We supply packing lines, and their last step, stacking rows of cartons on pallets, is still done by hand.
We want a palletizing robot arm, complete with its stand and a gripper for carton rows. The control cabinet is ordered separately.

1. Payload: 110 kg at the tool face, gripper included. Reach: 2.4 m from the swivel axis to the tool's axis.
2. Goods: rows of cartons up to 900 mm long, 240 to 370 mm wide and 100 to 150 mm high, up to 50 kg a row. Some cartons are open on top. They must stay level all the way.
3. Stacking: from a pallet deck 150 mm above the floor to a stack top at 1.8 m, with row centres 1.1 to 1.7 m from the swivel axis.
4. Pace: 350 rows an hour, with a 100° swing between conveyor and pallet.
5. Repeatability: back to the same place within 0.5 mm.
6. If power or air fails, the arm must not sink and the cartons must not fall. A fitter must be able to free each axis on its own.
7. Tool face to ISO 9409-1-125-6-M10, since customers will also fit their own tools.
8. The stand may cover 1.0 × 1.0 m of concrete floor. The whole may weigh 1,700 kg, so that our truck can place it.
9. Supply: 400 V three-phase, 3.7 kW on average, and 6 bar air. Everything plugs in at one place at the rear. No lead may hang between base and wrist where cartons can catch it.
10. Surroundings: a packing hall with carton dust and splashes from floor cleaning.
11. Volume: 600 a year. Works cost aim: 25,000 dollars without the cabinet.

Processes and suppliers are open.

---

## What 110 kg at 2.4 m asks

The payload weighs 1,079 N. With arms and wrist, estimated at 3.5 kN·m about the swivel axis, the tilting moment at rest is 3.5 + 1.079 × 2.4 = 6.1 kN·m. I double it to 12 kN·m for hard stops. The inertia about that axis is 110 × 2.4² = 634 kg·m² for the payload and about as much again for the machine, so 1,300 kg·m².

## Keeping cartons level without a levelling motor

| Layout | At the brief's limits | Verdict |
|---|---|---|
| Gantry | Must straddle conveyor and pallets, so it needs far more than 1 × 1 m | out |
| Serial arm, a motor at each joint | At full reach the shoulder sees 1,079 N × 2.14 m = 2,310 N·m from the payload alone; levelling needs another motor | out |
| Two driven links with parallelograms | The shoulder drives see 990 and 1,080 N·m; rods keep the tool level | chosen |

Both arm motors sit at the shoulder. One turns the lower arm. The other turns a 415 mm crank, whose rod moves the tail of the upper arm. Two levelling rods and an elbow link tie the wrist to the frame. Swivel and tool rotation make four driven axes. Lower holding torque also means lower winding loss, which helps the 3.7 kW average.

The links are 945 and 1,025 mm, with 260 mm of shoulder offset and 220 mm at the wrist. The parallelogram must not fold flat, so the two drive angles stay within 65° of each other. The best pose is then 77° and 12°: 260 + 945 sin 77° + 1,025 cos 12° + 220 = 2,403 mm.

A counterweight is left out. Axis 2 holds an estimated 3,400 N·m, only 8% under its rating, so this load must be worked out from the parts' masses. Balancing 3,400 N·m at 0.4 m would take 870 kg and break the mass limit.

## How high the shoulder stands

The shoulder is 742.5 mm above the base's feet. On the floor, the arm would miss the top layer by more than 300 mm. On a 1,200 mm stand it couldn't set a row on the pallet deck. At 900 mm it serves the deck from about 0.92 to 1.92 m out.

The column is a 450 mm square tube with a 12 mm wall. At 6.1 kN·m it tilts the tool by about 0.09 mm at full reach; a 300 mm tube of that wall would give 0.3 mm.

## Four drives

| Axis | Needs | Gives, rated / peak | Ratio |
|---|---|---|---|
| 1, swivel | 7,300 N·m for 5.6 rad/s² | 2,900 / 7,300 N·m | 3.8 × 35.6 = 135 |
| 2, lower arm | holds about 3,400 N·m (estimate) | 3,700 / 9,300 N·m | 171 |
| 3, crank | holds about 2,220 N·m (estimate) | 3,700 / 9,300 N·m | 171 |
| 4, tool | about 10 kg·m² of gripper and row | 330 / 990 N·m | 57 |

Torque is the motor's times the ratio times 0.83. Axis 3 could do with less, but the cost aim decides for two equal shoulder drives and one motor size on three axes.

The swivel reducer is hollow, so that all leads rise through its middle. Its motor therefore stands beside it and drives through a pinion and centre gear. These sit before the reducer: 0.2 mm of tooth play on a 142.5 mm radius, divided by 35.6, is 0.1 mm at the tool. The teeth run at 13 m/s, so both gears are hardened and honed.

A 48 mm pin stops the swivel at 166°. Peak torque puts 26 kN on it, 103 mm below its seat: 2.7 kN·m, or about 250 MPa.

## Rods and pivots

Wrist and payload load the levelling linkage with about 325 N·m at rest, and about 920 N·m in a level 1 g stop in the arm's plane. At 120° of axis 3 the upper rod's lever shrinks to 300 sin 162° = 93 mm, so it carries 10 kN. There it also passes the elbow boss by about 22 mm, which keeps it slim.

Elbow, wrist and levelling pivots run on preloaded taper roller pairs. The crank's rod has spherical roller bearings, which forgive misalignment; bronze rings in its eyes limit its roll.

## Holding an open carton

Suction fails on open tops. I choose a side clamp: two cylinders of bore 40 pull one jaw 200 mm along rails, with 1,240 N in all. A 50 kg row then needs a friction of 490 / (2 × 1,240) = 0.2 at rest, and more as it is lifted. A claw of eight tines swings 45 mm in under the lifted row as a second hold. Its tips dip about 50 mm on the way, so it opens above the pallet and the clamped row is then lowered.

The valves are bistable, with a check valve at the inlet, so the jaws stay shut if power or air fails, but only while the trapped air lasts. It leaks, and clamp and claw share it, so both clamp cylinders have rod locks that spring shut when the air supply fails. Each holds 1,000 N against its cylinder's 620 N. They get their air from ahead of the check valve, as the trapped air would keep them open. They set the barrels 60 mm further out and add 1.2 kg, which leaves 110 − 51 − 50 = 9 kg.

## Materials and processes at 600 a year

| Pieces | Material | Process and what it asks |
|---|---|---|
| Base, frame, arms, crank, rods, link, wrist, motor flanges | ductile iron | sand casting: 1.5° draft, cored hollows, machined seats |
| Shafts, sleeves, spacers, pins | 42CrMo4 | turned; seats of shafts and sleeves ground, spacers ground to length |
| Pinion; centre gear | 16MnCr5; 42CrMo4 | hobbed, hardened, honed |
| Pedestal | S235 | cut plate and sawn tube, welded; top faced after stress relief |
| Jaws and their ribs | 5052-H32 | laser-cut; jaws bent, ribs welded on |
| Gripper frame | aluminium profile, steel tube | sawn and screwed |
| Gaskets, grommets, pads | NBR | cut from sheet, no mould |

Patterns pay at 600 a year; permanent moulds for iron pieces this large would not. Motors, reducers, bearings, seals, rails, cylinders and valves are bought.

## Leads through two turning joints

All supplies plug into a panel at the back of the base. Clamp bars hold the leads below and a collar turns them above. Over the 0.7 m between, they twist 165°, or 236° a metre; robot cable takes 360°. The wrist's leads run inside both arms and come out to pass the elbow and to cross the wrist pivot. From wrist to gripper, a conduit and an air tube hang in open loops, unwound at the middle of axis 4's ±300°.

Gaskets and grommets close the connection box and the board pocket, and lip seals and caps close the taper roller pivots.

## Building and servicing it

The swivel reducer joins frame and base, and this unit is bolted to the pedestal. Lower arm and crank go between the frame's cheeks together, followed by their reducers and motors. Upper arm, crank rod, wrist and levelling rods follow, then the ready-made harness and last the gripper. Caps cover the locknuts. An 8 mm pin through two holes sets each axis to zero. Oil drains at the base and at both shoulder flanges have quick couplings.

The brake release buttons take their 24 V from the cabinet, so a power failure would leave them dead. Each robot therefore comes with a 24 V battery pack of 2 Ah, which hangs on its charger by the cabinet. Once the arm hangs from a crane, the pack's plug takes the place of the cabinet's in the power socket. It feeds only the buttons. Pack and charger aren't in the model yet.

## Check against the brief

| Need | Verdict |
|---|---|
| 110 kg | axis 3 holds within rating by estimate; axis 2 isn't shown, and needs a stronger motor if its load passes 3,700 N·m; to be tested |
| 2.4 m | met, 2,403 mm |
| Row sizes | met: opening 212 to 412 mm for 240 to 370, pads 1,000 mm long for 900, height up to 170 mm for 150 |
| 50 kg rows | to be tested, as is whether open cartons bear the 1,240 N; the gripper is estimated at 51 kg |
| Level cartons | not shown: the linkage's opposite sides are equal, but ISO 2768-m lets arm and rod differ by 2 × 1.2 mm, which tilts the tool by 2.4 / 93 = 1.5° at 120° of axis 3; closer centre distances must be set |
| Stacking range | met: 0.92 to 1.92 m out on the deck; the top layer puts the tool face at 1.8 − 0.1 + 0.43 = 2.13 m, and it reaches 2.6 m |
| 350 rows an hour | to be tested; a 100° swing takes about 1.1 s |
| 0.5 mm | to be tested |
| Power or air failure | shoulder brakes hold 40 × 171 = 6,840 N·m against about 3,400; cartons: once the trapped air has leaked away, the rod locks hold 2 × 1,000 N against the clamp's 1,240 N; the grip on a 50 kg row, with the air shut off, then vented and let in again, is to be tested |
| Freeing one axis | one button each, fed by the cabinet or, in a power failure, by the battery pack; with all four brakes open at 3.5 A it lasts 2 / 3.5 = 0.57 h; to be tested on each axis with the cabinet dead and the arm hung from a crane, as it drops once a shoulder brake lets go |
| Tool face | sizes met: six M10 on 125 mm, 80 mm recess, 10 mm pin hole; the H7 fits of recess and pin hole aren't in the model yet |
| Floor, mass | 900 × 900 mm on the floor, met; the connection box overhangs the rear edge by about 200 mm, which the buyer has yet to allow; 1,376 kg by estimate, to be weighed |
| 3.7 kW average | to be tested |
| One connection, no hanging leads | one connection: met; short runs lie open at the frame's three motors, round the elbow and across the wrist pivot, so whether cartons catch them is to be tested, and covers added if they do |
| Dust, splashes | to be tested |
| Cost | not shown: quotes must be added up against the 25,000 dollars; equal drives, sand castings and bought gripper parts serve it |

Weak spots still open:
- Beside a laid row the fixed jaw's ribs need about 45 mm, and the open claw needs about 190 mm on its side, plus the 42 to 172 mm that the jaw moves back. Rows are therefore laid from one side, with gaps. Whether the buyer's stacks can have them is still to be asked.
- A full-speed crash bends the stop pin, which is then changed. Whether pin and seat take ½ × 1,300 × 2.53² = 4.2 kJ and still stop the arm has to be worked out.
- The loops have only about 50 mm of spare length by estimate, and need a run at full speed; if they pull tight, they must be lengthened.
- Thick places in frame, lower arm and base could shrink hollow, so the foundry must set extra risers and chills there, which make these castings dearer, and cut up a first casting of each to prove it sound.

design.py (build123d, millimetres) builds the pieces and their assembly, and ends with product, the parts list, where each made piece names the folder of its shop programs. Part 1 of 5:

FILE: design.py
"""Four-axis palletizing robot, 110 kg at 2.4 m, on a welded pedestal, with a carton clamp."""

import functools
import math
from typing import NamedTuple

from build123d import *


def polar(r, angle, about=(0, 0)):
    return (about[0] + r * math.cos(math.radians(angle)), about[1] + r * math.sin(math.radians(angle)))


def circle(r, count, first=0, about=(0, 0)):
    return [polar(r, first + 360 * k / count, about) for k in range(count)]


def corners(w, h, about=(0, 0)):
    return [(about[0] + i * w / 2, about[1] + j * h / 2) for i, j in ((1, 1), (-1, 1), (-1, -1), (1, -1))]


def on_z(z, points=((0, 0),)):
    return [(x, y, z) for x, y in points]


def on_y(y, points):
    return [(x, y, z) for x, z in points]


class Holes(NamedTuple):
    """Like holes: where their mouths lie, and the way out of the metal."""

    name: str
    kind: str  # drill, tap, ream, recess, or seat (a bored fit with a lead-in)
    out: str
    at: list
    d: float
    depth: float
    through: bool = False
    opened: float = 0  # the diameter that is already open
    pitch: float = 0  # of a fine thread


class Bearing(NamedTuple):
    bore: float
    outside: float
    width: float


class Motor(NamedTuple):
    square: float
    waist: float
    length: float
    bell: float  # the square front end
    cover: float  # the rear cover over brake and resolver
    pilot: float
    circle: float
    screw: float
    shaft: float
    shaft_length: float
    key: tuple  # width, height, length
    end_thread: float
    rotor: float
    stack: tuple  # from, to
    front: Bearing
    rear: Bearing
    seal: Bearing


WAYS = {"+X": (1, 0, 0), "-X": (-1, 0, 0), "+Y": (0, 1, 0), "-Y": (0, -1, 0), "+Z": (0, 0, 1), "-Z": (0, 0, -1)}
PITCH = {3: 0.5, 4: 0.7, 5: 0.8, 6: 1, 8: 1.25, 10: 1.5, 12: 1.75, 16: 2, 24: 3}
UP = (Align.CENTER, Align.CENTER, Align.MIN)
DOWN = (Align.CENTER, Align.CENTER, Align.MAX)
DRAFT = 1.5
LEAD_IN = 0.8
TIGHT = 0.05  # interference of press fits, on the diameter
SNUG = 0.03  # the same for dowels and for the tight ring of each bearing
FLOAT = 0.6  # end play of a bearing's sliding ring
PLAY = 0.04  # clearance of slip fits, off the shaft
PILOT_PLAY = 0.02  # the same on the reducers' pilots, which centre the gearing
SLEEVE_PLAY = 0.03  # the same on the ground sleeves of elbow and wrist
GAUGE = 8  # a pin of this size drops through two holes when an axis stands at its zero
FINE = 1.5  # pitch of locknuts and oil plugs
CORD = 3  # of all O-rings

# Axes. In the arms' own coordinates x runs along the link and z along its pivots, toward the levelling rods.
SHOULDER = (260, 742.5)
LOWER_ARM = 945
UPPER_ARM = 1025
WRIST_OUT, WRIST_DOWN = 220, 251.5
CRANK, TAIL_ANGLE = 415, 183
TAIL = polar(CRANK, TAIL_ANGLE)
REAR_PIVOT = polar(350, 155)
FRONT_PIVOT = polar(300, 42)  # the upper rod still clears the elbow's bosses when axis 3's buffer is squeezed home
POSE = {1: 53, 2: 64, 3: 47, 4: -143}
RANGE = {1: (-165, 165), 2: (-40, 85), 3: (-20, 120), 4: (-300, 300)}
APART = 65  # how far axes 2 and 3 may differ
OVERRUN = 1  # the buffers stand this far past each limit

# Bought units
BIG = Motor(174, 160, 320, 70, 85, 114.3, 200, 12, 35, 60, (10, 8, 40), 10, 86, (45, 185), Bearing(40, 80, 18), Bearing(25, 52, 15), Bearing(40, 55, 7))
SMALL = Motor(130, 126, 197, 16, 60, 110, 145, 8, 24, 40, (8, 7, 24), 8, 62, (34, 104), Bearing(30, 62, 16), Bearing(15, 35, 11), Bearing(30, 42, 7))
KEYWAY = 3.3  # deep, in the hubs
MOTOR_COLLAR = 8  # the shaft's shoulder stands this far out of the flange
ELBOW_BEARING = Bearing(50, 80, 20)
WRIST_BEARING = Bearing(40, 68, 19)  # also under the elbow link
EYE_BEARING = Bearing(25, 47, 15)
ROD_BEARING = Bearing(35, 72, 28)
CRANK_BEARING = Bearing(80, 125, 22)
GEAR_BEARING = Bearing(120, 150, 16)
ELBOW_SEAL, WRIST_SEAL, EYE_SEAL, TUBE_SEAL = Bearing(60, 80, 8), Bearing(50, 68, 8), Bearing(35, 47, 7), Bearing(100, 120, 12)
ELBOW_NUT, WRIST_NUT, EYE_NUT = Bearing(50, 70, 11), Bearing(40, 58, 9), Bearing(25, 38, 7)

# Pedestal
PEDESTAL = 900
PLATE = 25
TOP_PLATE, TOP_STOCK, TOP_FACED = 730, 30, 27
TOP_COLLAR = 420  # stays unfaced, under the clamps
FLOOR_PLATE = 900
PLATE_OPENING = 360
COLUMN, COLUMN_WALL, COLUMN_CORNER = 450, 12, 24
COLUMN_HEAD = 350  # the column is in two lengths, so that its head fits the mill with top plate and gussets welded on
COLUMN_SEAM = PEDESTAL - TOP_FACED - COLUMN_HEAD
GUSSET, GUSSET_AT = 20, 187
TOP_GUSSET = [(0, 0), (0, -310), (15, -310), (130, -15), (130, 0)]
FOOT_GUSSET = [(0, 0), (200, 0), (200, 15), (15, 100), (0, 100)]
ANCHORS = corners(780, 780) + circle(390, 4)

# Base, with z = 0 under its feet
FEET = (45, 135, 225, 315)
FOOT_CIRCLE = 400
FOOT_BOLTS = [polar(FOOT_CIRCLE, foot + side) for foot in FEET for side in (-7.5, 7.5)]
FOOT_DOWELS = circle(FOOT_CIRCLE, 2, FEET[0])
FOOT_TOP, FOOT_SEAT = 53, 46
BASE_RIM, BASE_DECK, BASE_TOP, BASE_HUB = 25, 196, 236, 176
BASE_RING, BASE_WALL = 204, 15
BOX_END, BOX_WIDTH, BOX_HEIGHT = 640, 300, 180
BOX_MIDDLE = BASE_RIM + BOX_HEIGHT / 2
DUCT_WALL = 12
HARNESS_BAR, HARNESS_AT, HARNESS_BOLTS = (200, 30, 15), 400, (-88, 88)
HARNESS = {"signal": (66, 9), 1: (44, 14), 2: (22, 14), "user": (0, 10), 3: (-22, 14), 4: (-44, 11), "air": (-66, 12)}  # each lead's place in the bars, and its diameter
BULKHEAD_AT, BULKHEAD_WINDOW = 370, (170, 40, 12)  # the wall that closes the connection box
HARNESS_HEIGHT = BASE_RIM + DUCT_WALL + HARNESS_BAR[1]
BASE_EARTH = (8, 560)
PANEL = (284, 166, 6)
PANEL_SCREWS = corners(262, 146) + circle(73, 2, 90)
DRAIN, DRAIN_FACE, DRAIN_SEAT = 216, -206, 17
STOP_TOP, STOP_FLANK = 262, 34
TUBE, TUBE_BORE, TUBE_FOOT, TUBE_TOP = 100, 90, 196, 456

# Axis 1, in the base's heights
SWIVEL_SPIGOT, SWIVEL_PILOT, SWIVEL_FLANGE = 200, 372, 452
SPIGOT = 6  # height of the reducers' spigots
SWIVEL_UNDER, SKIRT = 296, 320
CARRIER_BOLTS = circle(135, 12, 15)
SKIRT_BOLTS = circle(212, 16, 18.75)
ZERO_CIRCLE, ZERO_ANGLE = 238, 217
ZERO_POST = polar(ZERO_CIRCLE, ZERO_ANGLE - 90)
MODULE, WHEEL_TEETH, PINION_TEETH, BACKLASH = 2.5, 114, 30, 0.1
# The teeth run at 13 m/s. Both gears are hardened; for want of a gear grinder, a gear shop then hones their flanks to grade 7 of ISO 1328
PINION_ANGLE = 120
PINION_AT = polar(MODULE * (WHEEL_TEETH + PINION_TEETH) / 2, PINION_ANGLE)
WHEEL_UNDER, WHEEL_WIDTH, WHEEL_RECESS, SLEEVE = 362, 25, 5, 176
WHEEL_BOLTS = circle(76, 6)
PINION_LENGTH, PINION_WIDTH = 72, 29

# Frame
GEAR_ROOF, GEAR_BEARING_AT, MOTOR_PAD, FLOOR = 400, 402, 440, 450
NOSE_UNDER, STOP_AT, STOP_PIN, STOP_SEAT = 348, 282, (48, 126), 60
CHEEK_IN, CHEEK_RIDGE, CHEEK_OUT, EAR_OUT = 130, 140, 200, 165
CHEEK = [(33, 418, 12), (388, 418, 12), (424, 666, 12), (300, 880, 12), (140, 876, 12), (33, 806, 70)]
CHEEK_RECESS, CHEEK_WEB = [(54, 452, 10), (370, 452, 10), (398, 645, 0), (260, 742, 0), (112, 826, 0), (54, 790, 20)], 36
EAR = [(300, 700, 0), (436, 690, 0), (452, 908, 42), (260, 934, 300)]
HORN = [(110, 946, 400), (-150, 936, 44), (45, 690, 0)]
LIFTING_EYE = (408, 869)
CHEEK_WINDOW, CHEEK_RIB = ((231, 498), 168, 60), 293
LUG = (SHOULDER[0] + REAR_PIVOT[0], SHOULDER[1] + REAR_PIVOT[1])
POCKET_AT, POCKET, POCKET_FLOOR, POCKET_RIM = (212, 489), (330, 136), 190, 245
COVER, GASKET, BOARD = 3, 1, 2
POCKET_SCREWS = corners(310, 116) + circle(58, 2, 90)
MEASURING_BOARD, MEASURING_AT = (130, 80), (234, 489)
MEASURING_HOLES = corners(120, 70)
RESOLVER_PLUGS, SIGNAL_PLUG, BATTERY_PLUG = [(10, y) for y in (-27, -9, 9, 27)], (44, -22), (-57, 0)
BATTERY_AT, BATTERY_SCREWS = (330, 489), [(0, -38), (0, 38)]
POCKET_WINDOW, GROMMET = (112, 491), (76, 66, 10)
GROMMET_HOLES = {1: (-22, 19, 8), 2: (0, 19, 8), 3: (22, -14, 8), 4: (-18, -18, 8), "signal": (2, -2, 9)}
BRAKE_BOARD, BRAKE_AT = (100, 56), (58, 28)
BRAKE_HOLES = corners(90, 46)
BUTTON_PLUGS, BRAKE_PLUG = [(30 - 20 * k, -21) for k in range(4)], (0, 20)
COLLAR, COLLAR_LIFT, COLLAR_SCREWS = (84, 104, 15), 10, [(58, -48), (58, 48)]  # bore, outside and height of the clamp over the cable tube
COLLAR_EARS, COLLAR_SLIT, PINCH_AT, INSERT = 26, 4, -60, 12
TUBE_LAY = {"user": (0, 0), **dict(zip(("signal", 1, 4, "air", 3, 2), circle(26, 6, 30)))}  # each lead's place in that clamp
TIE, TIE_AT = 23, (22, 15.5)  # the loop of a tie mount, and its middle from the screw

# Stops. Each buffer is squeezed against a cast seat; its screws only keep it there.
BUFFER, BUFFER_PLATE, BUFFER_SCREWS = (70, 30, 20), 4, [(-22, 0), (22, 0)]
BUFFER_CIRCLE, STOP_LUG, ABUTMENT = 185, 220, 40
ARM_LUGS, CRANK_LUGS = (-54, 42), (246, 75)  # the faces that strike clockwise and anticlockwise
FOLD_STOP, TAIL_STOP = (265, 92), (-222, -6)  # where the crank meets the lower arm, and the lower arm the upper arm's tail
ARM_ZERO, CRANK_ZERO = (198, -35), (195, 68)  # radius and angle of the gauge holes

# Drives of axes 2 and 3, with z = 0 at the reducer's output face
HUB_FACE, HUB = 125, 135
ARM_SPIGOT, ARM_PILOT, ARM_FLANGE = 100, 284, 356
CASE_SEAT = CHEEK_OUT - HUB_FACE
CASE_FLANGE, CASE_END, CARRIER_SEAT = 98, 106, 86
FLANGE_RIM, FLANGE_BOSS, FLANGE_ROOF = 22, 57, 23
CASE_BOLTS = circle(157, 15, 90)
HUB_BOLTS = [polar(92, post + side) for post in (0, 120, 240) for side in (-27, -9, 9, 27)]  # class 12.9
HUB_DOWEL, HUB_RINGS = (72, 0), (120, 210)
HUB_DOWEL_PROUD, HUB_DOWEL_HOLE = 12, (10.1, 14)  # the dowel is pressed into the carrier on the bench, and slides into this hole of the hub
OIL_HOLES = circle(106, 2, 90)

# Arms. Rows: x, y from and to, z from and to, corner radius.
LOWER_ROWS = [(0, -92, 92, -116, 86, 20), (150, -133, 95, -112, 92, 28), (300, -139, 74, -101, 94, 32), (450, -135, 50, -95, 95, 32),
              (650, -123, 43, -100, 100, 30), (800, -102, 52, -116, 116, 22), (LOWER_ARM, -54, 52, -119, 119, 16)]
LOWER_ROOM = [(90, -80, 55, -48, 34, 22), (200, -116, 70, -84, 72, 22), (320, -125, 56, -86, 81, 22), (450, -122, 37, -82, 82, 22),
              (600, -108, 31, -84, 84, 22), (720, -70, 32, -80, 80, 22), (850, -26, 36, -46, 46, 22)]
LOWER_SCOOP = [(560, -260, -142, -56, 56, 46), (670, -260, -106, -70, 70, 46), (840, -260, -48, -73, 73, 36)]
LOWER_WINDOW = ((543, -42), 186, 66)
PAD_FACE, PAD_HOLES = 88, [(266, 77), (348, 72)]
LEG_GAP, NEAR_LEG, NEAR_BOSS, LUG_RIDGE = (-72, 52), 93, 102, -84
CRANK_BEARING_AT, CRANK_DISC = 62, 97
FORK_IN, FORK_OUT, FORK_BOSS, FORK_ROOT = 76, 125, 58, 795
ELBOW_BORE, WRIST_BORE = 62, 52  # of the forks; the seals' tracks pass through them untouched
UPPER_ROWS = [(TAIL[0], -62, 22, -23, 67, 12), (-330, -32, 52, -25, 66, 14), (-240, -2, 98, -42, 65, 20), (-130, 4, 158, -62, 66, 26), (0, -14, 187, -66, 66, 30),
              (120, -4, 190, -66, 66, 30), (260, 20, 177, -64, 64, 30), (450, 16, 149, -59, 59, 28), (645, 2, 119, -55, 55, 26), (850, -18, 88, -52, 52, 24), (UPPER_ARM, -44, 48, -49, 49, 20)]
UPPER_ROOM = [(-235, 18, 80, -26, 48, 14), (-130, 15, 146, -51, 56, 17), (0, -2, 177, -56, 56, 21), (120, 7, 180, -56, 56, 21), (260, 30, 167, -54, 54, 21),
              (450, 26, 139, -49, 49, 19), (645, 12, 109, -45, 45, 17), (850, -8, 78, -42, 42, 15), (958, -20, 52, -39, 39, 14)]
UPPER_SLOTS = [((95, 94), 194, -4), ((628, 62), 128, -7), ((878, 33), 122, -7)]
UPPER_SLOT = 38
ELBOW_HUB, ELBOW_FACE, ELBOW_SHOULDER = 66, 72, 42
ELBOW_CORE, PIVOT_CORE = 72, 60
NOSE, NOSE_FACE, NOSE_SHOULDER = 55, 55, 26
SIDE_HOLES = [(240, 114), (242, 77), (717, 70), (717, 40)]
TAIL_POCKET = ((-297, 27), 42, 22)
CRANK_ROWS = [(-30, 110, 138, 36, 121, 11), (10, 110, 140, 36, 121, 11), (55, 94, 148, 36, 121, 12), (130, 57, 158, 34, 121, 12), (205, 21, 130, 24, 121, 12), (265, 0, 100, 4, 117, 13),
              (315, -24, 77, -16, 95, 14), (358, -36, 59, -22, 70, 13), (CRANK, -42, 44, -23, 67, 12)]  # a deep rib that runs round the lower arm's near leg
CRANK_PARTING, CRANK_RIDGE = 52, 101
CRANK_POCKETS = {66: [(76, 112, 9), (322, 8, 12), (332, 42, 12), (170, 118, 80), (84, 132, 9)],
                 36: [(214, 52, 9), (282, 30, 9), (292, 58, 9), (224, 88, 9)]}  # by their floors

# Cable plates: the middle of each pad, on the link's +y side
CABLE_PLATE, CABLE_PLATE_SCREWS = (120, 50, 3), (-45, 45)
LOWER_PAD, UPPER_PAD, TAIL_PAD = (505, 54), (778, 112), (-278, 98)
TAIL_PAD_SLOPE = 25
HOSE_CLAMP = (30, 36, 27)  # spare, for hoses laid outside the arm
BUNDLE, BUNDLE_UNDER, BUNDLE_SEAT = 25, 63, 28  # the harness in the arms, and how far under a pad it and its clamp's seat lie
BUNDLE_LAY = {"air": (4.7, 4.7), "user": (-6.3, 4.2), "resolver": (-7.2, -4.8), "power": (2.3, -6.7)}

# Parallel rod
ROD_PLANE, ROD_EYE, ROD_FACE, CLEVIS_IN, CLEVIS_OUT = 22, 51, 21, 24, 50
ROD_ROWS = [(0, -40, 40, -16, 16, 8), (90, -24, 24, -16, 16, 9), (260, -23, 23, -20, 20, 11), (LOWER_ARM / 2, -24, 24, -22, 22, 12)]
ROD_ROWS += [(LOWER_ARM - row[0], *row[1:]) for row in ROD_ROWS[2::-1]]
PIN_SEAT, PIN_HEAD, PIN_LOCK = 44, (78, 6), (31, 0)
CIRCLIP = (75, 2.5, 2.65)  # DIN 472 for a 72 bore: groove, thickness, groove width
GUIDE_BORE, GUIDE_WIDTH = 44.2, 5.5  # a ring in each mouth of an eye meets the pin when the rod has rolled 0.35 degrees
GUIDE_AT = ROD_BEARING.width / 2 + CIRCLIP[1]

# Levelling linkage
EYE, EYE_FACE, EYE_GAP, EYE_SHOULDER = 43, 25, 3, 2
STUB_SEAT, STUB_RECESS = (30, 30), 50  # bore and length of the seat, and the spot face behind it
STUB_COLLAR, STUB_WASHER = (46, 3.5), (46, 8)  # an M12 at 40 kN clamps the casting between them
HORN_IN, HORN_OUT = 60, 95
LINK_FACE = 20
UPPER_ROD_PLANE = HORN_OUT + EYE_GAP + EYE_FACE
LINK_PLANE = UPPER_ROD_PLANE + EYE_FACE + EYE_GAP + LINK_FACE
LOWER_ROD_PLANE = LINK_PLANE + LINK_FACE + EYE_GAP + EYE_FACE
LINK_HUB, LINK_ENDS, LINK_SHOULDERS = 53, (-35, 72), (-6, 34)
LINK_NIPPLE = (LINK_HUB - 1.4, 0, 58)
LOWER_ROD_ROWS = [(0, -30, 36, -19, 19, 10), (80, 2, 58, -18, 18, 11), (190, 30, 86, -18, 18, 12), (300, 33, 89, -18, 18, 12), (LOWER_ARM / 2, 33, 89, -18, 18, 12)]
LOWER_ROD_ROWS += [(LOWER_ARM - row[0], *row[1:]) for row in LOWER_ROD_ROWS[3::-1]]
UPPER_ROD_ROWS = [(0, -38, 38, -20, 20, 9), (70, -23, 23, -19, 19, 10), (170, -16, 16, -18, 18, 10), (UPPER_ARM / 2, -16, 16, -18, 18, 10)]
UPPER_ROD_ROWS += [(UPPER_ARM - row[0], *row[1:]) for row in UPPER_ROD_ROWS[2::-1]]
CAP_SEAT = (84, 14)  # takes the locknut's socket

# Wrist. The heights of its drive count from the tool flange's face.
WRIST_IN, WRIST_FORK, WRIST_BOSS = 58, 115, 52
SIDE_IN, SIDE_RIDGE, SIDE_OUT = 68, 80, 102
NEAR_SIDE = [(-22, -40, 0), (100, -132, 40), (302, -132, 10), (298, -106, 16), (248, -58, 70), (256, 148, 10), (178, 148, 10), (150, 56, 100), (102, -6, 50), (20, 40, 0)]
SIDE_PANEL = [(46, -66, 10), (108, -112, 20), (284, -112, 7), (230, -62, 50), (236, 130, 14), (194, 130, 14), (168, 46, 120), (112, -30, 36), (66, -8, 8)]
FAR_SIDE = [(-22, -40, 0), (100, -132, 40), (300, -132, 8), (286, -96, 20), (130, -52, 120), (24, 40, 0)]
FAR_OUT, WRIST_CLAMP_AT = 94, (96, -58)
TOOL_FLANGE, TOOL_HEIGHT, TOOL_RECESS = 160, 42, (80, 8)
TOOL_BOLTS, TOOL_PIN = circle(62.5, 6, 30), (62.5, 0)  # ISO 9409-1-125-6-M10
FLANGE_BOLTS, FLANGE_SEAT = [polar(51, post + side) for post in (60, 180, 300) for side in (-12, 12)], 14
FLANGE_DOWEL, TOOL_ZERO = polar(51, 120), (-72, 0)
TOOL_SPIGOT, TOOL_PILOT, TOOL_CASE = 60, 160, 190
TOOL_CASE_UNDER, HOUSING_UNDER, DECK_UNDER, DECK = 56, 76, 108, 126
TOOL_CASE_BOLTS = circle(87.5, 16, 11.25)
TOOL_DRAIN = (TOOL_HEIGHT - SPIGOT, 54)  # up the carrier's middle, reached through adapter and flange; the filler is level hole and vent
CONDUIT, HOLDER_AT, HOLDER_EYE, HOLDER_TURN = 28, (82, -30), (28, 48), -20
UNION_AT, UNION_EYE = (80, 38), (44, 76)  # the air hose's union

# Gripper, with z = 0 at the tool flange's face
ADAPTER = (310, 300, 15)
GRIPPER_TURN = 180  # dowelled so far round, conduit and air tube are unwound at axis 4's zero, the middle of its range
ADAPTER_PIN, ADAPTER_ZERO = polar(TOOL_PIN[0], -GRIPPER_TURN), polar(TOOL_ZERO[0], -GRIPPER_TURN)
BEAM, BEAM_AT, BEAM_BOLT = (30, 50, 3, 780), 140, 120
SPACER = (8.4, 14)  # goes in through one wall of a beam and clamps the other
PROFILE, CROSS_AT, CROSS_LENGTH, SHORT_LENGTH = 30, 375, 820, 400
PROFILE_SLOT = [(4.1, 15), (4.1, 12.8), (8.25, 12.8), (8.25, 10), (4.25, 6)]  # half of a slot 8
PROFILE_CORE = 6.8
CROSS_TOP = -ADAPTER[2] - BEAM[1]
JAW_TOP = CROSS_TOP - 2 * PROFILE
BRACKET, BRACKET_WALL, BRACKET_HOLE, BRACKET_BOLTS = 50, 8, 30, (16, 37)
TOP_STRIP_HOLES = [(43 * k, 0) for k in range(-2, 3)]
JOINER, JOINERS_AT, STRIP_AT, SLOT_HOLES = (80, 56, 4), (55, 370), -335, (-26, 0, 26)
RAIL, RAIL_AT, RAIL_HOLES = (400, 20, 17.5), -205, [60 * k for k in range(-3, 4)]
CARRIAGE_AT, CARRIAGE_HOLES, CARRIAGE_FLANGE = -331, corners(40, 53), 10
JAW_SHEET, JAW_RADIUS, JAW_LENGTH, JAW_BOTTOM = 6, 9, 1010, -430
# The clamp takes cartons up to 170 high, whose top edges stay under the fixed jaw's crank.
FIXED_JAW = [(222, JAW_TOP - JAW_SHEET / 2), (117, JAW_TOP - JAW_SHEET / 2), (117, -206), (157, -260), (157, JAW_BOTTOM)]  # the sheet's middle line; in one length
JAW_SLOT, JAW_SLOT_HEIGHT, JAW_SLOTS_AT = (24, 12), -298, [side * (5 + 45 * k) for side in (-1, 1) for k in (1, 2, 4, 5, 6, 7, 9, 10)]
MOVING_JAW = [(-360, JAW_TOP - JAW_SHEET / 2), (-293, JAW_TOP - JAW_SHEET / 2), (-293, -194), (-269, -272), (-269, JAW_BOTTOM)]
FIXED_JAW_SCREWS = 176
JAW_PAD, JAW_PADS_AT = (497, 110, 4), (-251.5, 251.5)
RIB, END_RIBS = 10, [-490, 490]
RIBS_AT = [side * CROSS_AT + y for side in (-1, 1) for y in (-14, 14)]  # they lead the fixed jaw's clamping moment to its screws
CARRIAGE_RIB = 15  # one under each carriage, midway between the screws, welded from both sides
RIB_TOE = (8, JAW_BOTTOM + 10)  # these ribs run out behind the pads' lower edge, where the sheet is hardly bent
CLAMP_AT, CLAMP_HEIGHT, CLAMP_STROKE, CLAMP_HOLES = 240, -174, 200, corners(38, 38)  # ISO 21287, bore 40
CLAMP_FACE = FIXED_JAW[1][0] + JAW_SHEET / 2
CLAMP_ROD_END = CLAMP_FACE - CLAMP_STROKE - 7
PUSH_ROD = (20, CLAMP_ROD_END - MOVING_JAW[1][0] - JAW_SHEET / 2)
CLAW_AT, CLAW_BAR, CLAW_SWING, CLAW_STROKE = (-319, -322), (25, 860), 90, 125
CLAW_LEVER = CLAW_STROKE / 2 / math.sin(math.radians(CLAW_SWING / 2))
TINE_TIP = (102, JAW_BOTTOM - 4 - CLAW_AT[1])  # 45 under the cartons when shut, and 6 above the jaws' edge when open
LUG_GAP, CLAW_PIVOT = 1.8, 16  # the bush's flange and end play; the pivot screw's length
TINE, TINES_AT = 8, [-385 + 110 * k for k in range(8)]
LEVER_PIN = polar(CLAW_LEVER, 180 - CLAW_SWING / 2, CLAW_AT)
MAST_PIN, CLAW_CYLINDER_AT = (LEVER_PIN[0], 0), 305
JUNCTION_BOX, JUNCTION_AT, JUNCTION_SCREWS = (185, 150, 84), 135, (-50, 50)
VALVES_AT, VALVE_SCREWS = (-92, -112), ((0, -26), (0, 26))
# At axis 4's zero, conduit and air tube end on the gripper under their holds on the wrist. Both point outward and rise, which lifts their loops over junction box and cylinder masts.
GRIPPER_HOLDER, GRIPPER_HOLDER_AT, GRIPPER_HOLDER_SCREWS = (20, 80, 4), (-135, 10), ((0, -30), (0, 30))
GRIPPER_EYE, CONDUIT_RISE = 40, 30
INLET_AT, INLET_LENGTH, INLET_RISE = (-42, 14, 10), 20, 45  # on the valve block


def evened(rows, count):
    """Rows at even steps, on curves that pass through the given ones without overshoot."""
    rates = [[(v - u) / (b[0] - a[0]) for u, v in zip(a, b)] for a, b in zip(rows, rows[1:])]
    slopes = [rates[0], *([2 * p * q / (p + q) if p * q > 0 else 0 for p, q in zip(a, b)] for a, b in zip(rates, rates[1:])), rates[-1]]
    for i in range(count):
        x = rows[0][0] + (rows[-1][0] - rows[0][0]) * i / (count - 1)
        k = max(k for k in range(len(rates)) if rows[k][0] <= x + 1e-9)
        h = rows[k + 1][0] - rows[k][0]
        t = (x - rows[k][0]) / h
        yield [(1 + 2 * t) * (1 - t) ** 2 * a + t * (1 - t) ** 2 * h * p + t * t * (3 - 2 * t) * b + t * t * (t - 1) * h * q
               for a, b, p, q in zip(rows[k], rows[k + 1], slopes[k], slopes[k + 1])]


def lean(height):
    return abs(height) * math.tan(math.radians(DRAFT))


def corner_arc(before, p, after):
    """Start, middle and end of the arc that rounds the corner p."""
    at = Vector(*p[:2])
    if len(p) < 3 or not p[2]:
        return [at]
    a, b = ((Vector(*q[:2]) - at).normalized() for q in (before, after))
    half = math.radians(a.get_angle(b)) / 2
    return [at + a * (p[2] / math.tan(half)), at + (a + b).normalized() * (p[2] / math.sin(half) - p[2]), at + b * (p[2] / math.tan(half))]


def outline(points):
    """A face through corners (x, y) or (x, y, radius)."""
    if sum(a[0] * b[1] - a[1] * b[0] for a, b in zip(points, [*points[1:], points[0]])) < 0:
        points = points[::-1]
    arcs = [corner_arc(*three) for three in zip([points[-1], *points], points, [*points[1:], points[0]])]
    edges = []
    for arc, following in zip(arcs, [*arcs[1:], arcs[0]]):
        edges += [Edge.make_three_point_arc(*arc)] if len(arc) > 1 else []
        edges.append(Edge.make_line(arc[-1], following[0]))
    return Face(Wire(edges))


def limb(rows, count=15):
    """A smooth body along x through rounded sections that lean in from the parting."""
    parted = all(row[3] < 0 < row[4] for row in rows)
    sections = []
    for x, y0, y1, z0, z1, r in evened(rows, count):
        mid = 0 if parted else (z0 + z1) / 2
        a, b = lean(z0 - mid), lean(z1 - mid)
        face = outline([(y0, mid), (y0 + a, z0, r), (y1 - a, z0, r), (y1, mid), (y1 - b, z1, r), (y0 + b, z1, r)]).face()
        sections.append(Plane.YZ.offset(x) * face)
    with BuildPart() as part:
        loft(sections)
    return part.part


def broken(profile):
    """A profile of (r, z) or (r, z, chamfer), with its chamfers worked in."""
    points = []
    for before, p, after in zip([profile[-1], *profile], profile, [*profile[1:], profile[0]]):
        if len(p) < 3:
            points.append(p)
            continue
        for q in (before, after):
            share = p[2] / math.dist(p[:2], q[:2])
            points.append((p[0] + (q[0] - p[0]) * share, p[1] + (q[1] - p[1]) * share))
    return points


def revolved(profile):
    """A body about z; a third number rounds a corner."""
    with BuildPart() as part:
        revolve(Plane.XZ * outline(profile), Axis.Z)
    return part.part


def turned(profile):
    """A body about z; a third number chamfers a corner."""
    return revolved(broken(profile))


def ring(bore, outside, z0, z1):
    return revolved([(bore / 2, z0), (outside / 2, z0), (outside / 2, z1), (bore / 2, z1)])


def boss(at, r, z0, z1, seam=0):
    """A cast barrel along z, widest at the parting."""
    heights = [z0, 0, z1] if z0 < 0 < z1 else [z0, z1]
    return Pos(*at) * Rot(0, 0, seam) * revolved([(0, z0), *[(r - lean(z), z) for z in heights], (0, z1)])


def slab(points, z0, z1, edge=0, plane=Plane.XY):
    """A flat body with rounded rims."""
    shape = outline(points) if isinstance(points, list) else points
    with BuildPart() as part:
        with BuildSketch(plane.offset(z0)):
            add(shape)
        extrude(amount=z1 - z0)
        if edge:
            fillet(part.faces().filter_by(plane).edges(), edge)
    return part.part


def block(*levels):
    """A drafted block through levels (z, x from and to, y from and to, corner radius)."""
    sections = [Pos(0, 0, z) * outline([(x0, y0, r), (x1, y0, r), (x1, y1, r), (x0, y1, r)]).face() for z, x0, x1, y0, y1, r in levels]
    with BuildPart() as part:
        loft(sections, ruled=True)
    return part.part


def drawn(points, z0, z1, edge=0):
    """An outline drawn with draft to both sides of the parting."""
    shape = outline(points) if isinstance(points, list) else points
    with BuildPart() as part:
        for z in (z0, z1):
            half = extrude(shape, amount=abs(z), taper=DRAFT, mode=Mode.PRIVATE)
            add(half if z > 0 else half.mirror(Plane.XY))
        if edge:
            fillet(part.faces().filter_by(Plane.XY).edges(), edge)
    return part.part


def rounded(at, w, h, r, angle=0):
    with BuildSketch() as sketch:
        with Locations(at):
            if 2 * r < h:
                RectangleRounded(w, h, r, rotation=angle)
            else:
                SlotOverall(w, h, rotation=angle)
    return sketch.sketch


def blend(part, body, radius=4):
    """Adds a body, with a fillet where it meets the others."""
    add(body)
    fillet(part.edges(Select.NEW), radius)


def tap_drill(holes):
    core = holes.d - (holes.pitch or PITCH[holes.d])
    return round(core + 0.001, 1)


def sink(features):
    """Cuts holes into the piece that is being built."""
    cutters = []
    for h in features:
        r, past = h.d / 2, 0.5 * h.through
        side = [(r, 0.5), (r, -h.depth - past)]
        if h.kind in ("seat", "ream"):
            side[:1] = [(r + LEAD_IN, 0.5), (r + LEAD_IN, 0), (r, -LEAD_IN)]
        if h.kind == "tap" and not h.through:
            side += [(tap_drill(h) / 2, -h.depth), (tap_drill(h) / 2, -h.depth - 3 * (h.pitch or PITCH[h.d]))]
        cutter = revolved([(0, 0.5), *side, (0, side[-1][1])])
        cutters += [Plane(p, z_dir=WAYS.get(h.out, h.out)).location * Rot(0, 0, 37) * cutter for p in h.at]
    if cutters:
        add(cutters, mode=Mode.SUBTRACT)


def buffer_seat(struck, facing, z, across=False):
    """The seat of a buffer whose face has its middle at struck and looks toward this angle."""
    return Plane((*polar(-BUFFER[2], facing, struck), z), x_dir=(0, 0, 1) if across else (*polar(1, facing - 90), 0), z_dir=(*polar(1, facing), 0))


def behind(seat, depth, length=BUFFER[0] + 4):
    """The plan of the metal under a seat."""
    along = seat.z_dir.cross(Vector(0, 0, 1))
    return [tuple(seat.origin + along * x + seat.z_dir * y)[:2] for x, y in corners(length, depth, (0, -depth / 2))]


def buffer_holes(seat):
    return Holes("buffer screws", "tap", tuple(seat.z_dir), [tuple(seat.from_local_coords(p)) for p in BUFFER_SCREWS], 6, 13)


def machined(blank, features, cores=()):
    with BuildPart() as part:
        add(blank)
        if cores:
            add(cores, mode=Mode.SUBTRACT)
        sink(features)
    return part.part


# ---------------------------------------------------------------- castings
# Ductile iron EN-GJS-500-7. Each has a skin (with stock on its machined faces, for the pattern), its cores and its holes.

STOP_HALF = round(STOP_AT * math.sin(math.radians(RANGE[1][1] + OVERRUN)) - STOP_PIN[0] / 2 - BUFFER[2])
BASE_SEATS = [Plane((side * STOP_HALF, 276, STOP_TOP - STOP_FLANK / 2), x_dir=(0, 1, 0), z_dir=(side, 0, 0)) for side in (-1, 1)]
BASE_HOLES = [
    Holes("reducer pilot", "seat", "+Z", on_z(BASE_TOP), SWIVEL_SPIGOT, SPIGOT + 1, opened=88),
    Holes("cable tube seat", "seat", "+Z", on_z(BASE_TOP - SPIGOT - 1), TUBE, BASE_TOP - SPIGOT - 1 - TUBE_FOOT, opened=88),
    Holes("carrier screws", "drill", "+Z", on_z(BASE_TOP, CARRIER_BOLTS), 17.5, BASE_TOP - BASE_HUB, True),
    Holes("oil way", "drill", "+Z", [(0, -80, BASE_TOP - SPIGOT - 1)], 12, 22),
    Holes("bolt seats", "recess", "+Z", on_z(FOOT_TOP, FOOT_BOLTS), 48, FOOT_TOP - FOOT_SEAT),
    Holes("foot bolts", "drill", "-Z", on_z(0, FOOT_BOLTS), 28, FOOT_SEAT, True),
    Holes("foot dowels", "ream", "-Z", on_z(0, FOOT_DOWELS), 16.2, FOOT_TOP, True),
    Holes("harness bolts", "drill", "-Z", [(x, HARNESS_AT, BASE_RIM) for x in HARNESS_BOLTS], 6.6, DUCT_WALL, True),
    Holes("earth seat", "recess", "+Z", on_z(BASE_RIM + BOX_HEIGHT, [BASE_EARTH]), 22, 2),
    Holes("earth screw", "tap", "+Z", on_z(BASE_RIM + BOX_HEIGHT - 2, [BASE_EARTH]), 6, DUCT_WALL - 2, True),
    Holes("drain way", "drill", "-Y", [(0, DRAIN_FACE, DRAIN)], 12, 126),
    Holes("drain thread", "tap", "-Y", [(0, DRAIN_FACE, DRAIN)], 16, 18, pitch=FINE),
    Holes("panel screws", "tap", "+Y", on_y(BOX_END, [(x, BOX_MIDDLE + z) for x, z in PANEL_SCREWS]), 6, 14),
    Holes("gauge hole", "ream", "+Z", on_z(STOP_TOP, [ZERO_POST]), GAUGE, 16),
    *map(buffer_holes, BASE_SEATS),
]


def base_pockets(grow=0):
    """The bolt pockets over the feet, and the pockets between them."""
    bolt = block((FOOT_TOP - grow, 350 - grow, 520, -86 - grow, 86 + grow, 24 + grow), (BASE_TOP, 312 - grow, 520, -91 - grow, 91 + grow, 24 + grow))
    side = block((76 - grow, 300 - grow, 460, -64 - grow, 64 + grow, 22 + grow), (BASE_DECK + 12, 214 - grow, 460, -96 - grow, 96 + grow, 22 + grow))
    return [Rot(0, 0, angle) * bolt for angle in FEET] + [Rot(0, 0, angle) * side for angle in (0, 180, 270)]


@functools.cache
def base_skin(stock=0):
    drum = revolved([(0, BASE_RIM), (368, BASE_RIM), (366, 58, 40), (326, BASE_DECK - 6, 14), (BASE_RING + 1, BASE_DECK, 5), (BASE_RING, BASE_TOP + stock), (0, BASE_TOP + stock)])
    foot = block((-stock, 252, 440, -124, 124, 54), (BASE_RIM, 250, 442, -126, 126, 55), (FOOT_TOP - 4, 251, 440, -125, 125, 54), (BASE_DECK + 2, 255, 356, -112, 112, 20))
    rib = block((180, 198, 322, -21, 21, 6), (BASE_DECK + 8, 199, 316, -18, 18, 6))
    box = block((BASE_RIM, -BOX_WIDTH / 2, BOX_WIDTH / 2, 215, BOX_END + 10, 4), (BASE_RIM + BOX_HEIGHT, 5 - BOX_WIDTH / 2, BOX_WIDTH / 2 - 5, 220, BOX_END + 10, 4))
    stop_lug = block((190, -STOP_HALF - 5, STOP_HALF + 5, 232, 320, 3), (STOP_TOP + stock, -STOP_HALF - 2.5, STOP_HALF + 2.5, 236, 316, 2))
    zero_post = Pos(0, 0, 190) * boss(ZERO_POST, 16, 0, STOP_TOP - 190)
    drain_pad = block((150, -26, 26, -BASE_RING - 8, -190, 5), (BASE_TOP - 2, -22, 22, -BASE_RING - 5, -192, 5))
    with BuildPart() as part:
        add(drum)
        blend(part, [Rot(0, 0, angle) * foot for angle in FEET])
        with Locations(*[Rot(0, 0, angle) for angle in (*FEET, 22, 158, 202, 248, 292, 338)]):
            add(rib)
        add([box, stop_lug, zero_post, drain_pad])
        add(base_pockets(), mode=Mode.SUBTRACT)
        add(block((BASE_RIM - 1, -8, 8, -380, -340, 1), (BASE_RIM + 9, -3, 3, -380, -342, 1)), mode=Mode.SUBTRACT)  # weep notch
    return part.part


def base_cores(stock=0):
    hollow = revolved([(0, -50), (324, -50), (326, BASE_RIM - 12), (351, BASE_RIM - 12), (352, BASE_RIM), (350, 56), (314, BASE_DECK - 21, 10), (178, BASE_DECK - 12, 4),
                       (168 - 1.25 * stock, BASE_HUB - stock), (44, BASE_HUB - stock), (44, BASE_TOP), (42, BASE_TOP + 50), (0, BASE_TOP + 50)])
    duct = slab(rounded((0, BOX_MIDDLE), BOX_WIDTH - 32, BOX_HEIGHT - 2 * DUCT_WALL, 14), 24 - BOX_END, -290, 8, Plane.XZ)
    mouth = block((BOX_MIDDLE - 62, -120, 120, BOX_END - 60, BOX_END + 60, 4), (BOX_MIDDLE + 62, -116, 116, BOX_END - 60, BOX_END + 56, 4))
    panel_seat = block((BASE_RIM - 20, -153, 153, BOX_END + 1, BOX_END + 78, 4), (BASE_RIM, -154.5, 154.5, BOX_END, BOX_END + 80, 4), (BASE_RIM + BOX_HEIGHT + 3, -149.5, 149.5, BOX_END, BOX_END + 74, 4))
    bulkhead = block((BASE_RIM, -150, 150, BULKHEAD_AT - 7, BULKHEAD_AT + 7, 0), (BASE_TOP, -150, 150, BULKHEAD_AT - 7, BULKHEAD_AT + 7, 0))
    window = slab(rounded((0, HARNESS_HEIGHT), *BULKHEAD_WINDOW), -BULKHEAD_AT - 10, -BULKHEAD_AT + 10, plane=Plane.XZ)
    with BuildPart() as part:
        add(hollow)
        add(base_pockets(BASE_WALL), mode=Mode.SUBTRACT)
        add([duct - bulkhead, window, mouth, Pos(0, stock) * panel_seat])
    return [part.part]


def make_base():
    drain_seat = slab(corners(70, 16, (0, DRAIN_FACE - 8)), DRAIN - DRAIN_SEAT, BASE_TOP)
    buffer_seats = [slab(corners(20, 100, (side * (STOP_HALF + 10), STOP_AT)), STOP_TOP - STOP_FLANK, STOP_TOP) for side in (-1, 1)]
    return machined(base_skin(), BASE_HOLES, [*base_cores(), drain_seat, *buffer_seats])


def at_shoulder(points):
    return [(SHOULDER[0] + x, SHOULDER[1] + z) for x, z in points]


def moved(points, by):
    return [(by[0] + x, by[1] + y) for x, y in points]


def cheek_seat(angle, way, z):
    """The seat of the buffer that a lug meets at this angle round the shoulder; way is 1 if it looks anticlockwise."""
    return buffer_seat(polar(BUFFER_CIRCLE, angle), angle + 90 * way, z)


IN_FRAME = Pos(SHOULDER[0], 0, SHOULDER[1]) * Rot(90, 0, 0)
ARM_SEATS = [cheek_seat(90 - limit + lug - way * OVERRUN, way, -106) for limit, lug, way in zip(RANGE[2][::-1], ARM_LUGS, (1, -1))]
CRANK_SEATS = [cheek_seat(TAIL_ANGLE - limit + lug - way * OVERRUN, way, 113) for limit, lug, way in zip(RANGE[3][::-1], CRANK_LUGS, (1, -1))]
FRAME_SEATS = [Plane(IN_FRAME * seat.location) for seat in ARM_SEATS + CRANK_SEATS]
# The tie mounts of the motors' leads: two on the far cheek's back, one on the floor
TIE_SEATS = [*[Plane((CHEEK[0][0] + lean(25), CHEEK_RIDGE + 25, z), x_dir=(*polar(1, 270 - DRAFT), 0), z_dir=(*polar(1, 180 - DRAFT), 0)) for z in (570, 480)],
             Plane((244, -100, FLOOR), x_dir=(0, -1, 0), z_dir=(0, 0, 1))]


def stub_holes(name, out, at, thickness):
    """A stub's seat, and the spot face for its washer on the far side of the wall."""
    back = tuple(v - thickness * way for v, way in zip(at, WAYS[out]))
    return [Holes(f"{name} seat", "seat", out, [at], STUB_SEAT[0], thickness, True),
            Holes(f"{name} washer's face", "recess", {"+": "-", "-": "+"}[out[0]] + out[1], [back], STUB_RECESS, thickness - STUB_SEAT[1])]

FRAME_HOLES = [
    Holes("swivel reducer pilot", "seat", "-Z", on_z(SKIRT), SWIVEL_PILOT, 22, opened=364),
    Holes("gear bearing seat", "seat", "-Z", on_z(GEAR_ROOF), GEAR_BEARING.outside, GEAR_BEARING_AT + GEAR_BEARING.width + FLOAT - GEAR_ROOF, opened=108),
    Holes("bearing relief", "recess", "-Z", on_z(GEAR_BEARING_AT + GEAR_BEARING.width + FLOAT), 140, 3, opened=108),
    Holes("skirt screws", "tap", "-Z", on_z(SKIRT, SKIRT_BOLTS), 12, 25),
    Holes("stop pin seat", "seat", "-Z", [(STOP_AT, 0, NOSE_UNDER)], STOP_PIN[0], STOP_SEAT),
    Holes("stop screw seat", "recess", "+Z", [(STOP_AT, 0, FLOOR)], 22, 14),
    Holes("stop screw", "drill", "+Z", [(STOP_AT, 0, FLOOR - 14)], 13.5, FLOOR - 14 - NOSE_UNDER - STOP_SEAT, True),
    Holes("tube seal seat", "seat", "+Z", on_z(FLOOR), TUBE_SEAL.outside, TUBE_SEAL.width + 1, opened=108),
    Holes("motor pilot", "seat", "+Z", on_z(MOTOR_PAD, [PINION_AT]), BIG.pilot, 6, opened=90),
    Holes("motor screws", "tap", "+Z", on_z(MOTOR_PAD, circle(BIG.circle / 2, 4, 45, PINION_AT)), 12, 24),
    Holes("filler seat", "recess", "+Z", [(-95, -85, 421)], 30, 3),
    Holes("filler", "tap", "+Z", [(-95, -85, 418)], 16, 18, True, pitch=FINE),
    *[hole for out, y in (("-Y", -CHEEK_OUT), ("+Y", CHEEK_OUT)) for hole in (
        Holes("reducer bore", "seat", out, on_y(y, [SHOULDER]), ARM_PILOT, CHEEK_WEB, True, ARM_PILOT - 8),
        Holes("case screws", "tap", out, on_y(y, at_shoulder(CASE_BOLTS)), 12, 29))],
    Holes("gauge hole", "ream", "+Y", on_y(EAR_OUT, [polar(ARM_ZERO[0], ARM_ZERO[1] + 90, SHOULDER)]), GAUGE, EAR_OUT - CHEEK_IN, True),
    Holes("gauge hole", "ream", "-Y", on_y(3 - CHEEK_OUT, [polar(CRANK_ZERO[0], CRANK_ZERO[1] + TAIL_ANGLE, SHOULDER)]), GAUGE, CHEEK_WEB + 2, True),
    *stub_holes("stub", "-Y", *on_y(-LINK_PLANE - LINK_FACE, [LUG]), LINK_PLANE + LINK_FACE - CHEEK_IN),
    Holes("cover screws", "tap", "+Y", on_y(POCKET_RIM, moved(POCKET_SCREWS, POCKET_AT)), 6, 14),
    Holes("board posts", "tap", "+Y", on_y(POCKET_FLOOR, moved(MEASURING_HOLES, MEASURING_AT)), 3, 8),
    Holes("battery screws", "tap", "+Y", on_y(POCKET_FLOOR, moved(BATTERY_SCREWS, BATTERY_AT)), 4, 10),
    Holes("collar screws", "tap", "+Z", on_z(FLOOR, COLLAR_SCREWS), 8, 18),
    *[Holes("tie mount screw", "tap", tuple(seat.z_dir), [tuple(seat.origin)], 6, 12) for seat in TIE_SEATS],
    *map(buffer_holes, FRAME_SEATS),
]


def sideways(shape, y0, ridge, y1, edge=0):
    """An outline in the frame's side view, drawn with draft to both sides of its ridge."""
    return Pos(0, ridge) * Rot(90, 0, 0) * drawn(shape, *sorted((ridge - y0, ridge - y1)), edge)


def cheek(side):
    """One upright of the frame, with its lifting ear; the near one has the horn for the levelling rod."""
    r, inner, outer = ARM_FLANGE / 2 + 11, CHEEK_IN - CHEEK_RIDGE, CHEEK_OUT - 3 - CHEEK_RIDGE
    rim = revolved([(0, inner), (r - lean(inner), inner, 8), (r, 0), (r - lean(outer), outer, 8), (0, outer)])
    near = side < 0
    ear = EAR + (HORN if near else [(150, 880, 0)])
    with BuildPart() as part:
        add(sideways(CHEEK, side * CHEEK_IN, side * CHEEK_RIDGE, side * (CHEEK_OUT - 3), 8))
        add(Plane((SHOULDER[0], side * CHEEK_RIDGE, SHOULDER[1]), x_dir=(0, 0, -1), z_dir=(0, side, 0)) * rim)
        add(sideways(ear, side * (CHEEK_IN + 1), side * (CHEEK_RIDGE + 1), side * EAR_OUT, 9))
    return part.part


@functools.cache
def frame_skin(stock=0):
    skirt = turned([(0, SKIRT - stock), (230, SKIRT - stock), (229, 360, 4), (190, 363, 4), (187, 420, 5), (0, 420)])
    tongue = slab([(60, 88), (-84, 62, 45), (-84, -62, 45), (60, -88)], 412, FLOOR, 6)
    floor = Rot(90, 0, 0) * block((-188, 44, 382, 414, FLOOR, 6), (0, 39, 387, 409, FLOOR, 6), (188, 44, 382, 414, FLOOR, 6))
    nose = sideways([(150, NOSE_UNDER), (352, NOSE_UNDER, 14), (378, 430), (150, 430)], -72, 0, 72, 11)
    nose_rib = sideways([(340, NOSE_UNDER + 6), (359, NOSE_UNDER + 6), (380, 420), (340, 420)], -18, 0, 18, 3)
    mark_pad = sideways([(400, 640), (430, 642, 5), (446, 682, 5), (400, 684)], -CHEEK_IN - 3, -CHEEK_RIDGE + 1, -EAR_OUT - 8, 3)
    plate_recess = sideways(rounded((272, 394), 130, 20, 4), -68, -80, -90)
    x, y = PINION_AT
    motor_pad = block((334, x - 58, x + 58, y - 58, y + 58, 50), (398, x - 91, x + 91, y - 91, y + 91, 20), (MOTOR_PAD + stock, x - 90, x + 90, y - 90, y + 90, 20))
    board_box = sideways(rounded(POCKET_AT, POCKET[0] + 3, POCKET[1] + 3, 15), CHEEK_OUT - 22, CHEEK_OUT - 16, POCKET_RIM + stock)
    with BuildPart() as part:
        add([skirt, tongue, floor, nose, nose_rib, cheek(-1), cheek(1), mark_pad, board_box])
        add([plate_recess, slab(rounded(PINION_AT, BIG.square + 14, BIG.square + 14, 22), MOTOR_PAD - 3, FLOOR + 20)], mode=Mode.SUBTRACT)
        add(motor_pad)
        for side in (-1, 1):
            with Locations(Plane((SHOULDER[0], side * (EAR_OUT + 10), SHOULDER[1]), z_dir=(0, side, 0))):
                add(boss((0, 0), ARM_FLANGE / 2 + 0.5, 0, CHEEK_OUT - EAR_OUT - 10 + stock))
        with Locations(Plane((LUG[0], -EAR_OUT + 12, LUG[1]), z_dir=(0, -1, 0))):
            add(boss((0, 0), EYE - 9, 0, LINK_PLANE + LINK_FACE - EAR_OUT + 12 + stock))
        add(abutments())
    return part.part


def abutments():
    """The blocks behind the two buffers of axis 2, and the one between those of axis 3."""
    blocks = [slab(behind(seat, ABUTMENT, BUFFER[0]), -EAR_OUT - 5, seat.origin.Z + BUFFER[1] / 2) for seat in ARM_SEATS]
    blocks.append(slab([p for seat in CRANK_SEATS for p in behind(seat, ABUTMENT)[:2]], CRANK_SEATS[0].origin.Z - BUFFER[1] / 2, EAR_OUT + 5))
    return [IN_FRAME * body for body in blocks]


def cheek_recess(side):
    """The hollow in a cheek's inner face, between its rim, the reducer's ring and the abutments; the far one has a rib."""
    with BuildSketch() as shape:
        add(outline(CHEEK_RECESS))
        with Locations(SHOULDER):
            Circle(ARM_FLANGE / 2, mode=Mode.SUBTRACT)
    with BuildPart() as part:
        add(slab(shape.faces().sort_by(SortBy.AREA)[-1], *sorted((-side * (CHEEK_IN - 6), -side * (CHEEK_IN + 30))), 4, Plane.XZ))
        add(abutments(), mode=Mode.SUBTRACT)
        if side > 0:
            add(sideways(corners(16, 180, (CHEEK_RIB, 520)), CHEEK_IN + 12, CHEEK_IN + 34, CHEEK_IN + 44, 5), mode=Mode.SUBTRACT)
    return part.part


def frame_cores():
    """The gear room, the stop pin's hole, the board's pocket, and the hollows that open between the cheeks."""
    gear_room = turned([(0, SKIRT - 30), (183, SKIRT - 30), (182.5, SKIRT + 23), (157, SKIRT + 23), (155, GEAR_ROOF, 6), (54, GEAR_ROOF), (54, FLOOR + 20), (0, FLOOR + 20)])
    with BuildPart() as inside:
        add(gear_room)
        with Locations((*PINION_AT, 355)):
            Cylinder(45, 110, align=UP)
            Box(50, 84, GEAR_ROOF - 357, rotation=(0, 0, PINION_ANGLE), align=(Align.MAX, Align.CENTER, Align.MIN))
    with BuildPart() as pocket:
        add(sideways(rounded(POCKET_AT, POCKET[0] - 36, POCKET[1] - 36, 8), POCKET_FLOOR, POCKET_RIM + 1, POCKET_RIM + 30, 3))
        add(slab(rounded(POCKET_WINDOW, *GROMMET[:2], 20), -POCKET_FLOOR - 10, -CHEEK_IN - 10, plane=Plane.XZ))
    reach = CHEEK_OUT + 30
    bores = [Rot(90, 0, 0) * boss(at, r, -y, y) for at, r, y in ((SHOULDER, ARM_PILOT / 2 + 0.5, reach), (SHOULDER, ARM_PILOT / 2 + 7, CHEEK_OUT - CHEEK_WEB), (LIFTING_EYE, 19, reach))]
    at, length, height = CHEEK_WINDOW
    window = sideways(rounded(at, length + 3, height + 3, height), -CHEEK_IN + 10, -CHEEK_RIDGE, -reach)
    with BuildPart() as wells:  # to both sides of the stop pin's boss and its rib
        add(Pos(0, 0, FLOOR) * drawn(rounded((261, 0), 170, 108, 14), -76, 20))
        with Locations((STOP_AT, 0, NOSE_UNDER)):
            add([boss((0, 0), 44, 0, 130), block((0, -18, 18, -70, 70, 0), (130, -14, 14, -70, 70, 0))], mode=Mode.SUBTRACT)
    pin_hole = Pos(0, 0, NOSE_UNDER - 20) * boss((STOP_AT, 0), STOP_PIN[0] / 2 - 3, 0, STOP_SEAT + 16)
    return [inside.part, pin_hole, pocket.part, *bores, window, wells.part, cheek_recess(-1), cheek_recess(1)]


def make_turning_frame():
    return machined(frame_skin(), FRAME_HOLES, frame_cores())


MOTOR_FLANGE_HOLES = [
    Holes("case pilot", "seat", "-Z", on_z(0), ARM_PILOT, CASE_END - CASE_FLANGE + 1, opened=232),
    Holes("motor pilot", "seat", "-Z", on_z(FLANGE_ROOF), BIG.pilot, FLANGE_BOSS - FLANGE_ROOF, True, 104),
    Holes("case screws", "drill", "-Z", on_z(0, CASE_BOLTS), 13.5, FLANGE_RIM, True),
    Holes("motor screws", "tap", "+Z", on_z(FLANGE_BOSS, circle(BIG.circle / 2, 4, 45)), 12, 23),  # blind, as there is oil behind
    Holes("oil plugs", "tap", "+Z", on_z(FLANGE_BOSS, OIL_HOLES), 16, FLANGE_BOSS - FLANGE_ROOF, True, pitch=FINE),
]


def motor_flange_skin(stock=0):
    r = ARM_FLANGE / 2
    return revolved([(0, -stock), (r + lean(stock), -stock), (r - lean(FLANGE_RIM + stock), FLANGE_RIM + stock), (142 + 2 * stock, FLANGE_RIM + stock), (140, FLANGE_RIM - 1, 3), (130, FLANGE_RIM - 1, 5),
                     (125, FLANGE_BOSS - 2), (123 - stock, FLANGE_BOSS + stock), (0, FLANGE_BOSS + stock)])


def motor_flange_cores():
    return [revolved([(0, -35), (117.5, -35), (119, -3), (118, FLANGE_ROOF, 3), (53, FLANGE_ROOF), (51, FLANGE_BOSS + 30), (0, FLANGE_BOSS + 30)])]


def make_motor_flange():
    return machined(motor_flange_skin(), MOTOR_FLANGE_HOLES, motor_flange_cores())


def cable_pad(at, slope=0):
    """A raised pad for a cable plate on a link's back."""
    length, width, _ = CABLE_PLATE
    with BuildPart() as part:
        with BuildSketch(Plane.XZ):
            SlotOverall(length, width - 10)
        extrude(amount=32)
    return Pos(*at) * Rot(0, 0, slope) * part.part


def pad_holes(at, slope=0):
    out = (*polar(1, 90 + slope), 0) if slope else "+Y"
    return Holes("cable plate screws", "tap", out, on_z(0, [polar(x, slope, at) for x in CABLE_PLATE_SCREWS]), 6, 12)


def bundle_hole(at):
    return Holes("bundle clamp bolt", "drill", "+Y", on_z(0, [at]), 9, BUNDLE_SEAT, True)


def bundle_seat(at):
    """The boss inside an arm that a bundle clamp is drawn up against."""
    return Pos(*at) * Rot(90, 0, 0) * revolved([(0, 0), (24, 0), (14, BUNDLE_SEAT, 3), (0, BUNDLE_SEAT)])


def stop_lug(face, way):
    """The plan of a lug from its striking face round its tip; way is 1 if it strikes clockwise."""
    return [polar(HUB - 15, face), (*polar(STOP_LUG, face), 4), (*polar(STOP_LUG, face + 11 * way), 10)]


# The parallelogram stops short of folding flat, either way, also when a brake is released by hand.
FOLDED, STRETCHED = (TAIL_ANGLE - 90 + way * (APART + OVERRUN) for way in (-1, 1))
FOLD_SEAT = Plane(Rot(0, 0, -FOLDED) * buffer_seat(FOLD_STOP, -90, 63).location)
STRETCH_SEAT = Plane(Pos(LOWER_ARM, 0) * Rot(0, 0, STRETCHED - TAIL_ANGLE) * buffer_seat(TAIL_STOP, 90, 0, True).location)
ELBOW_END = [(LOWER_ARM, 0)]
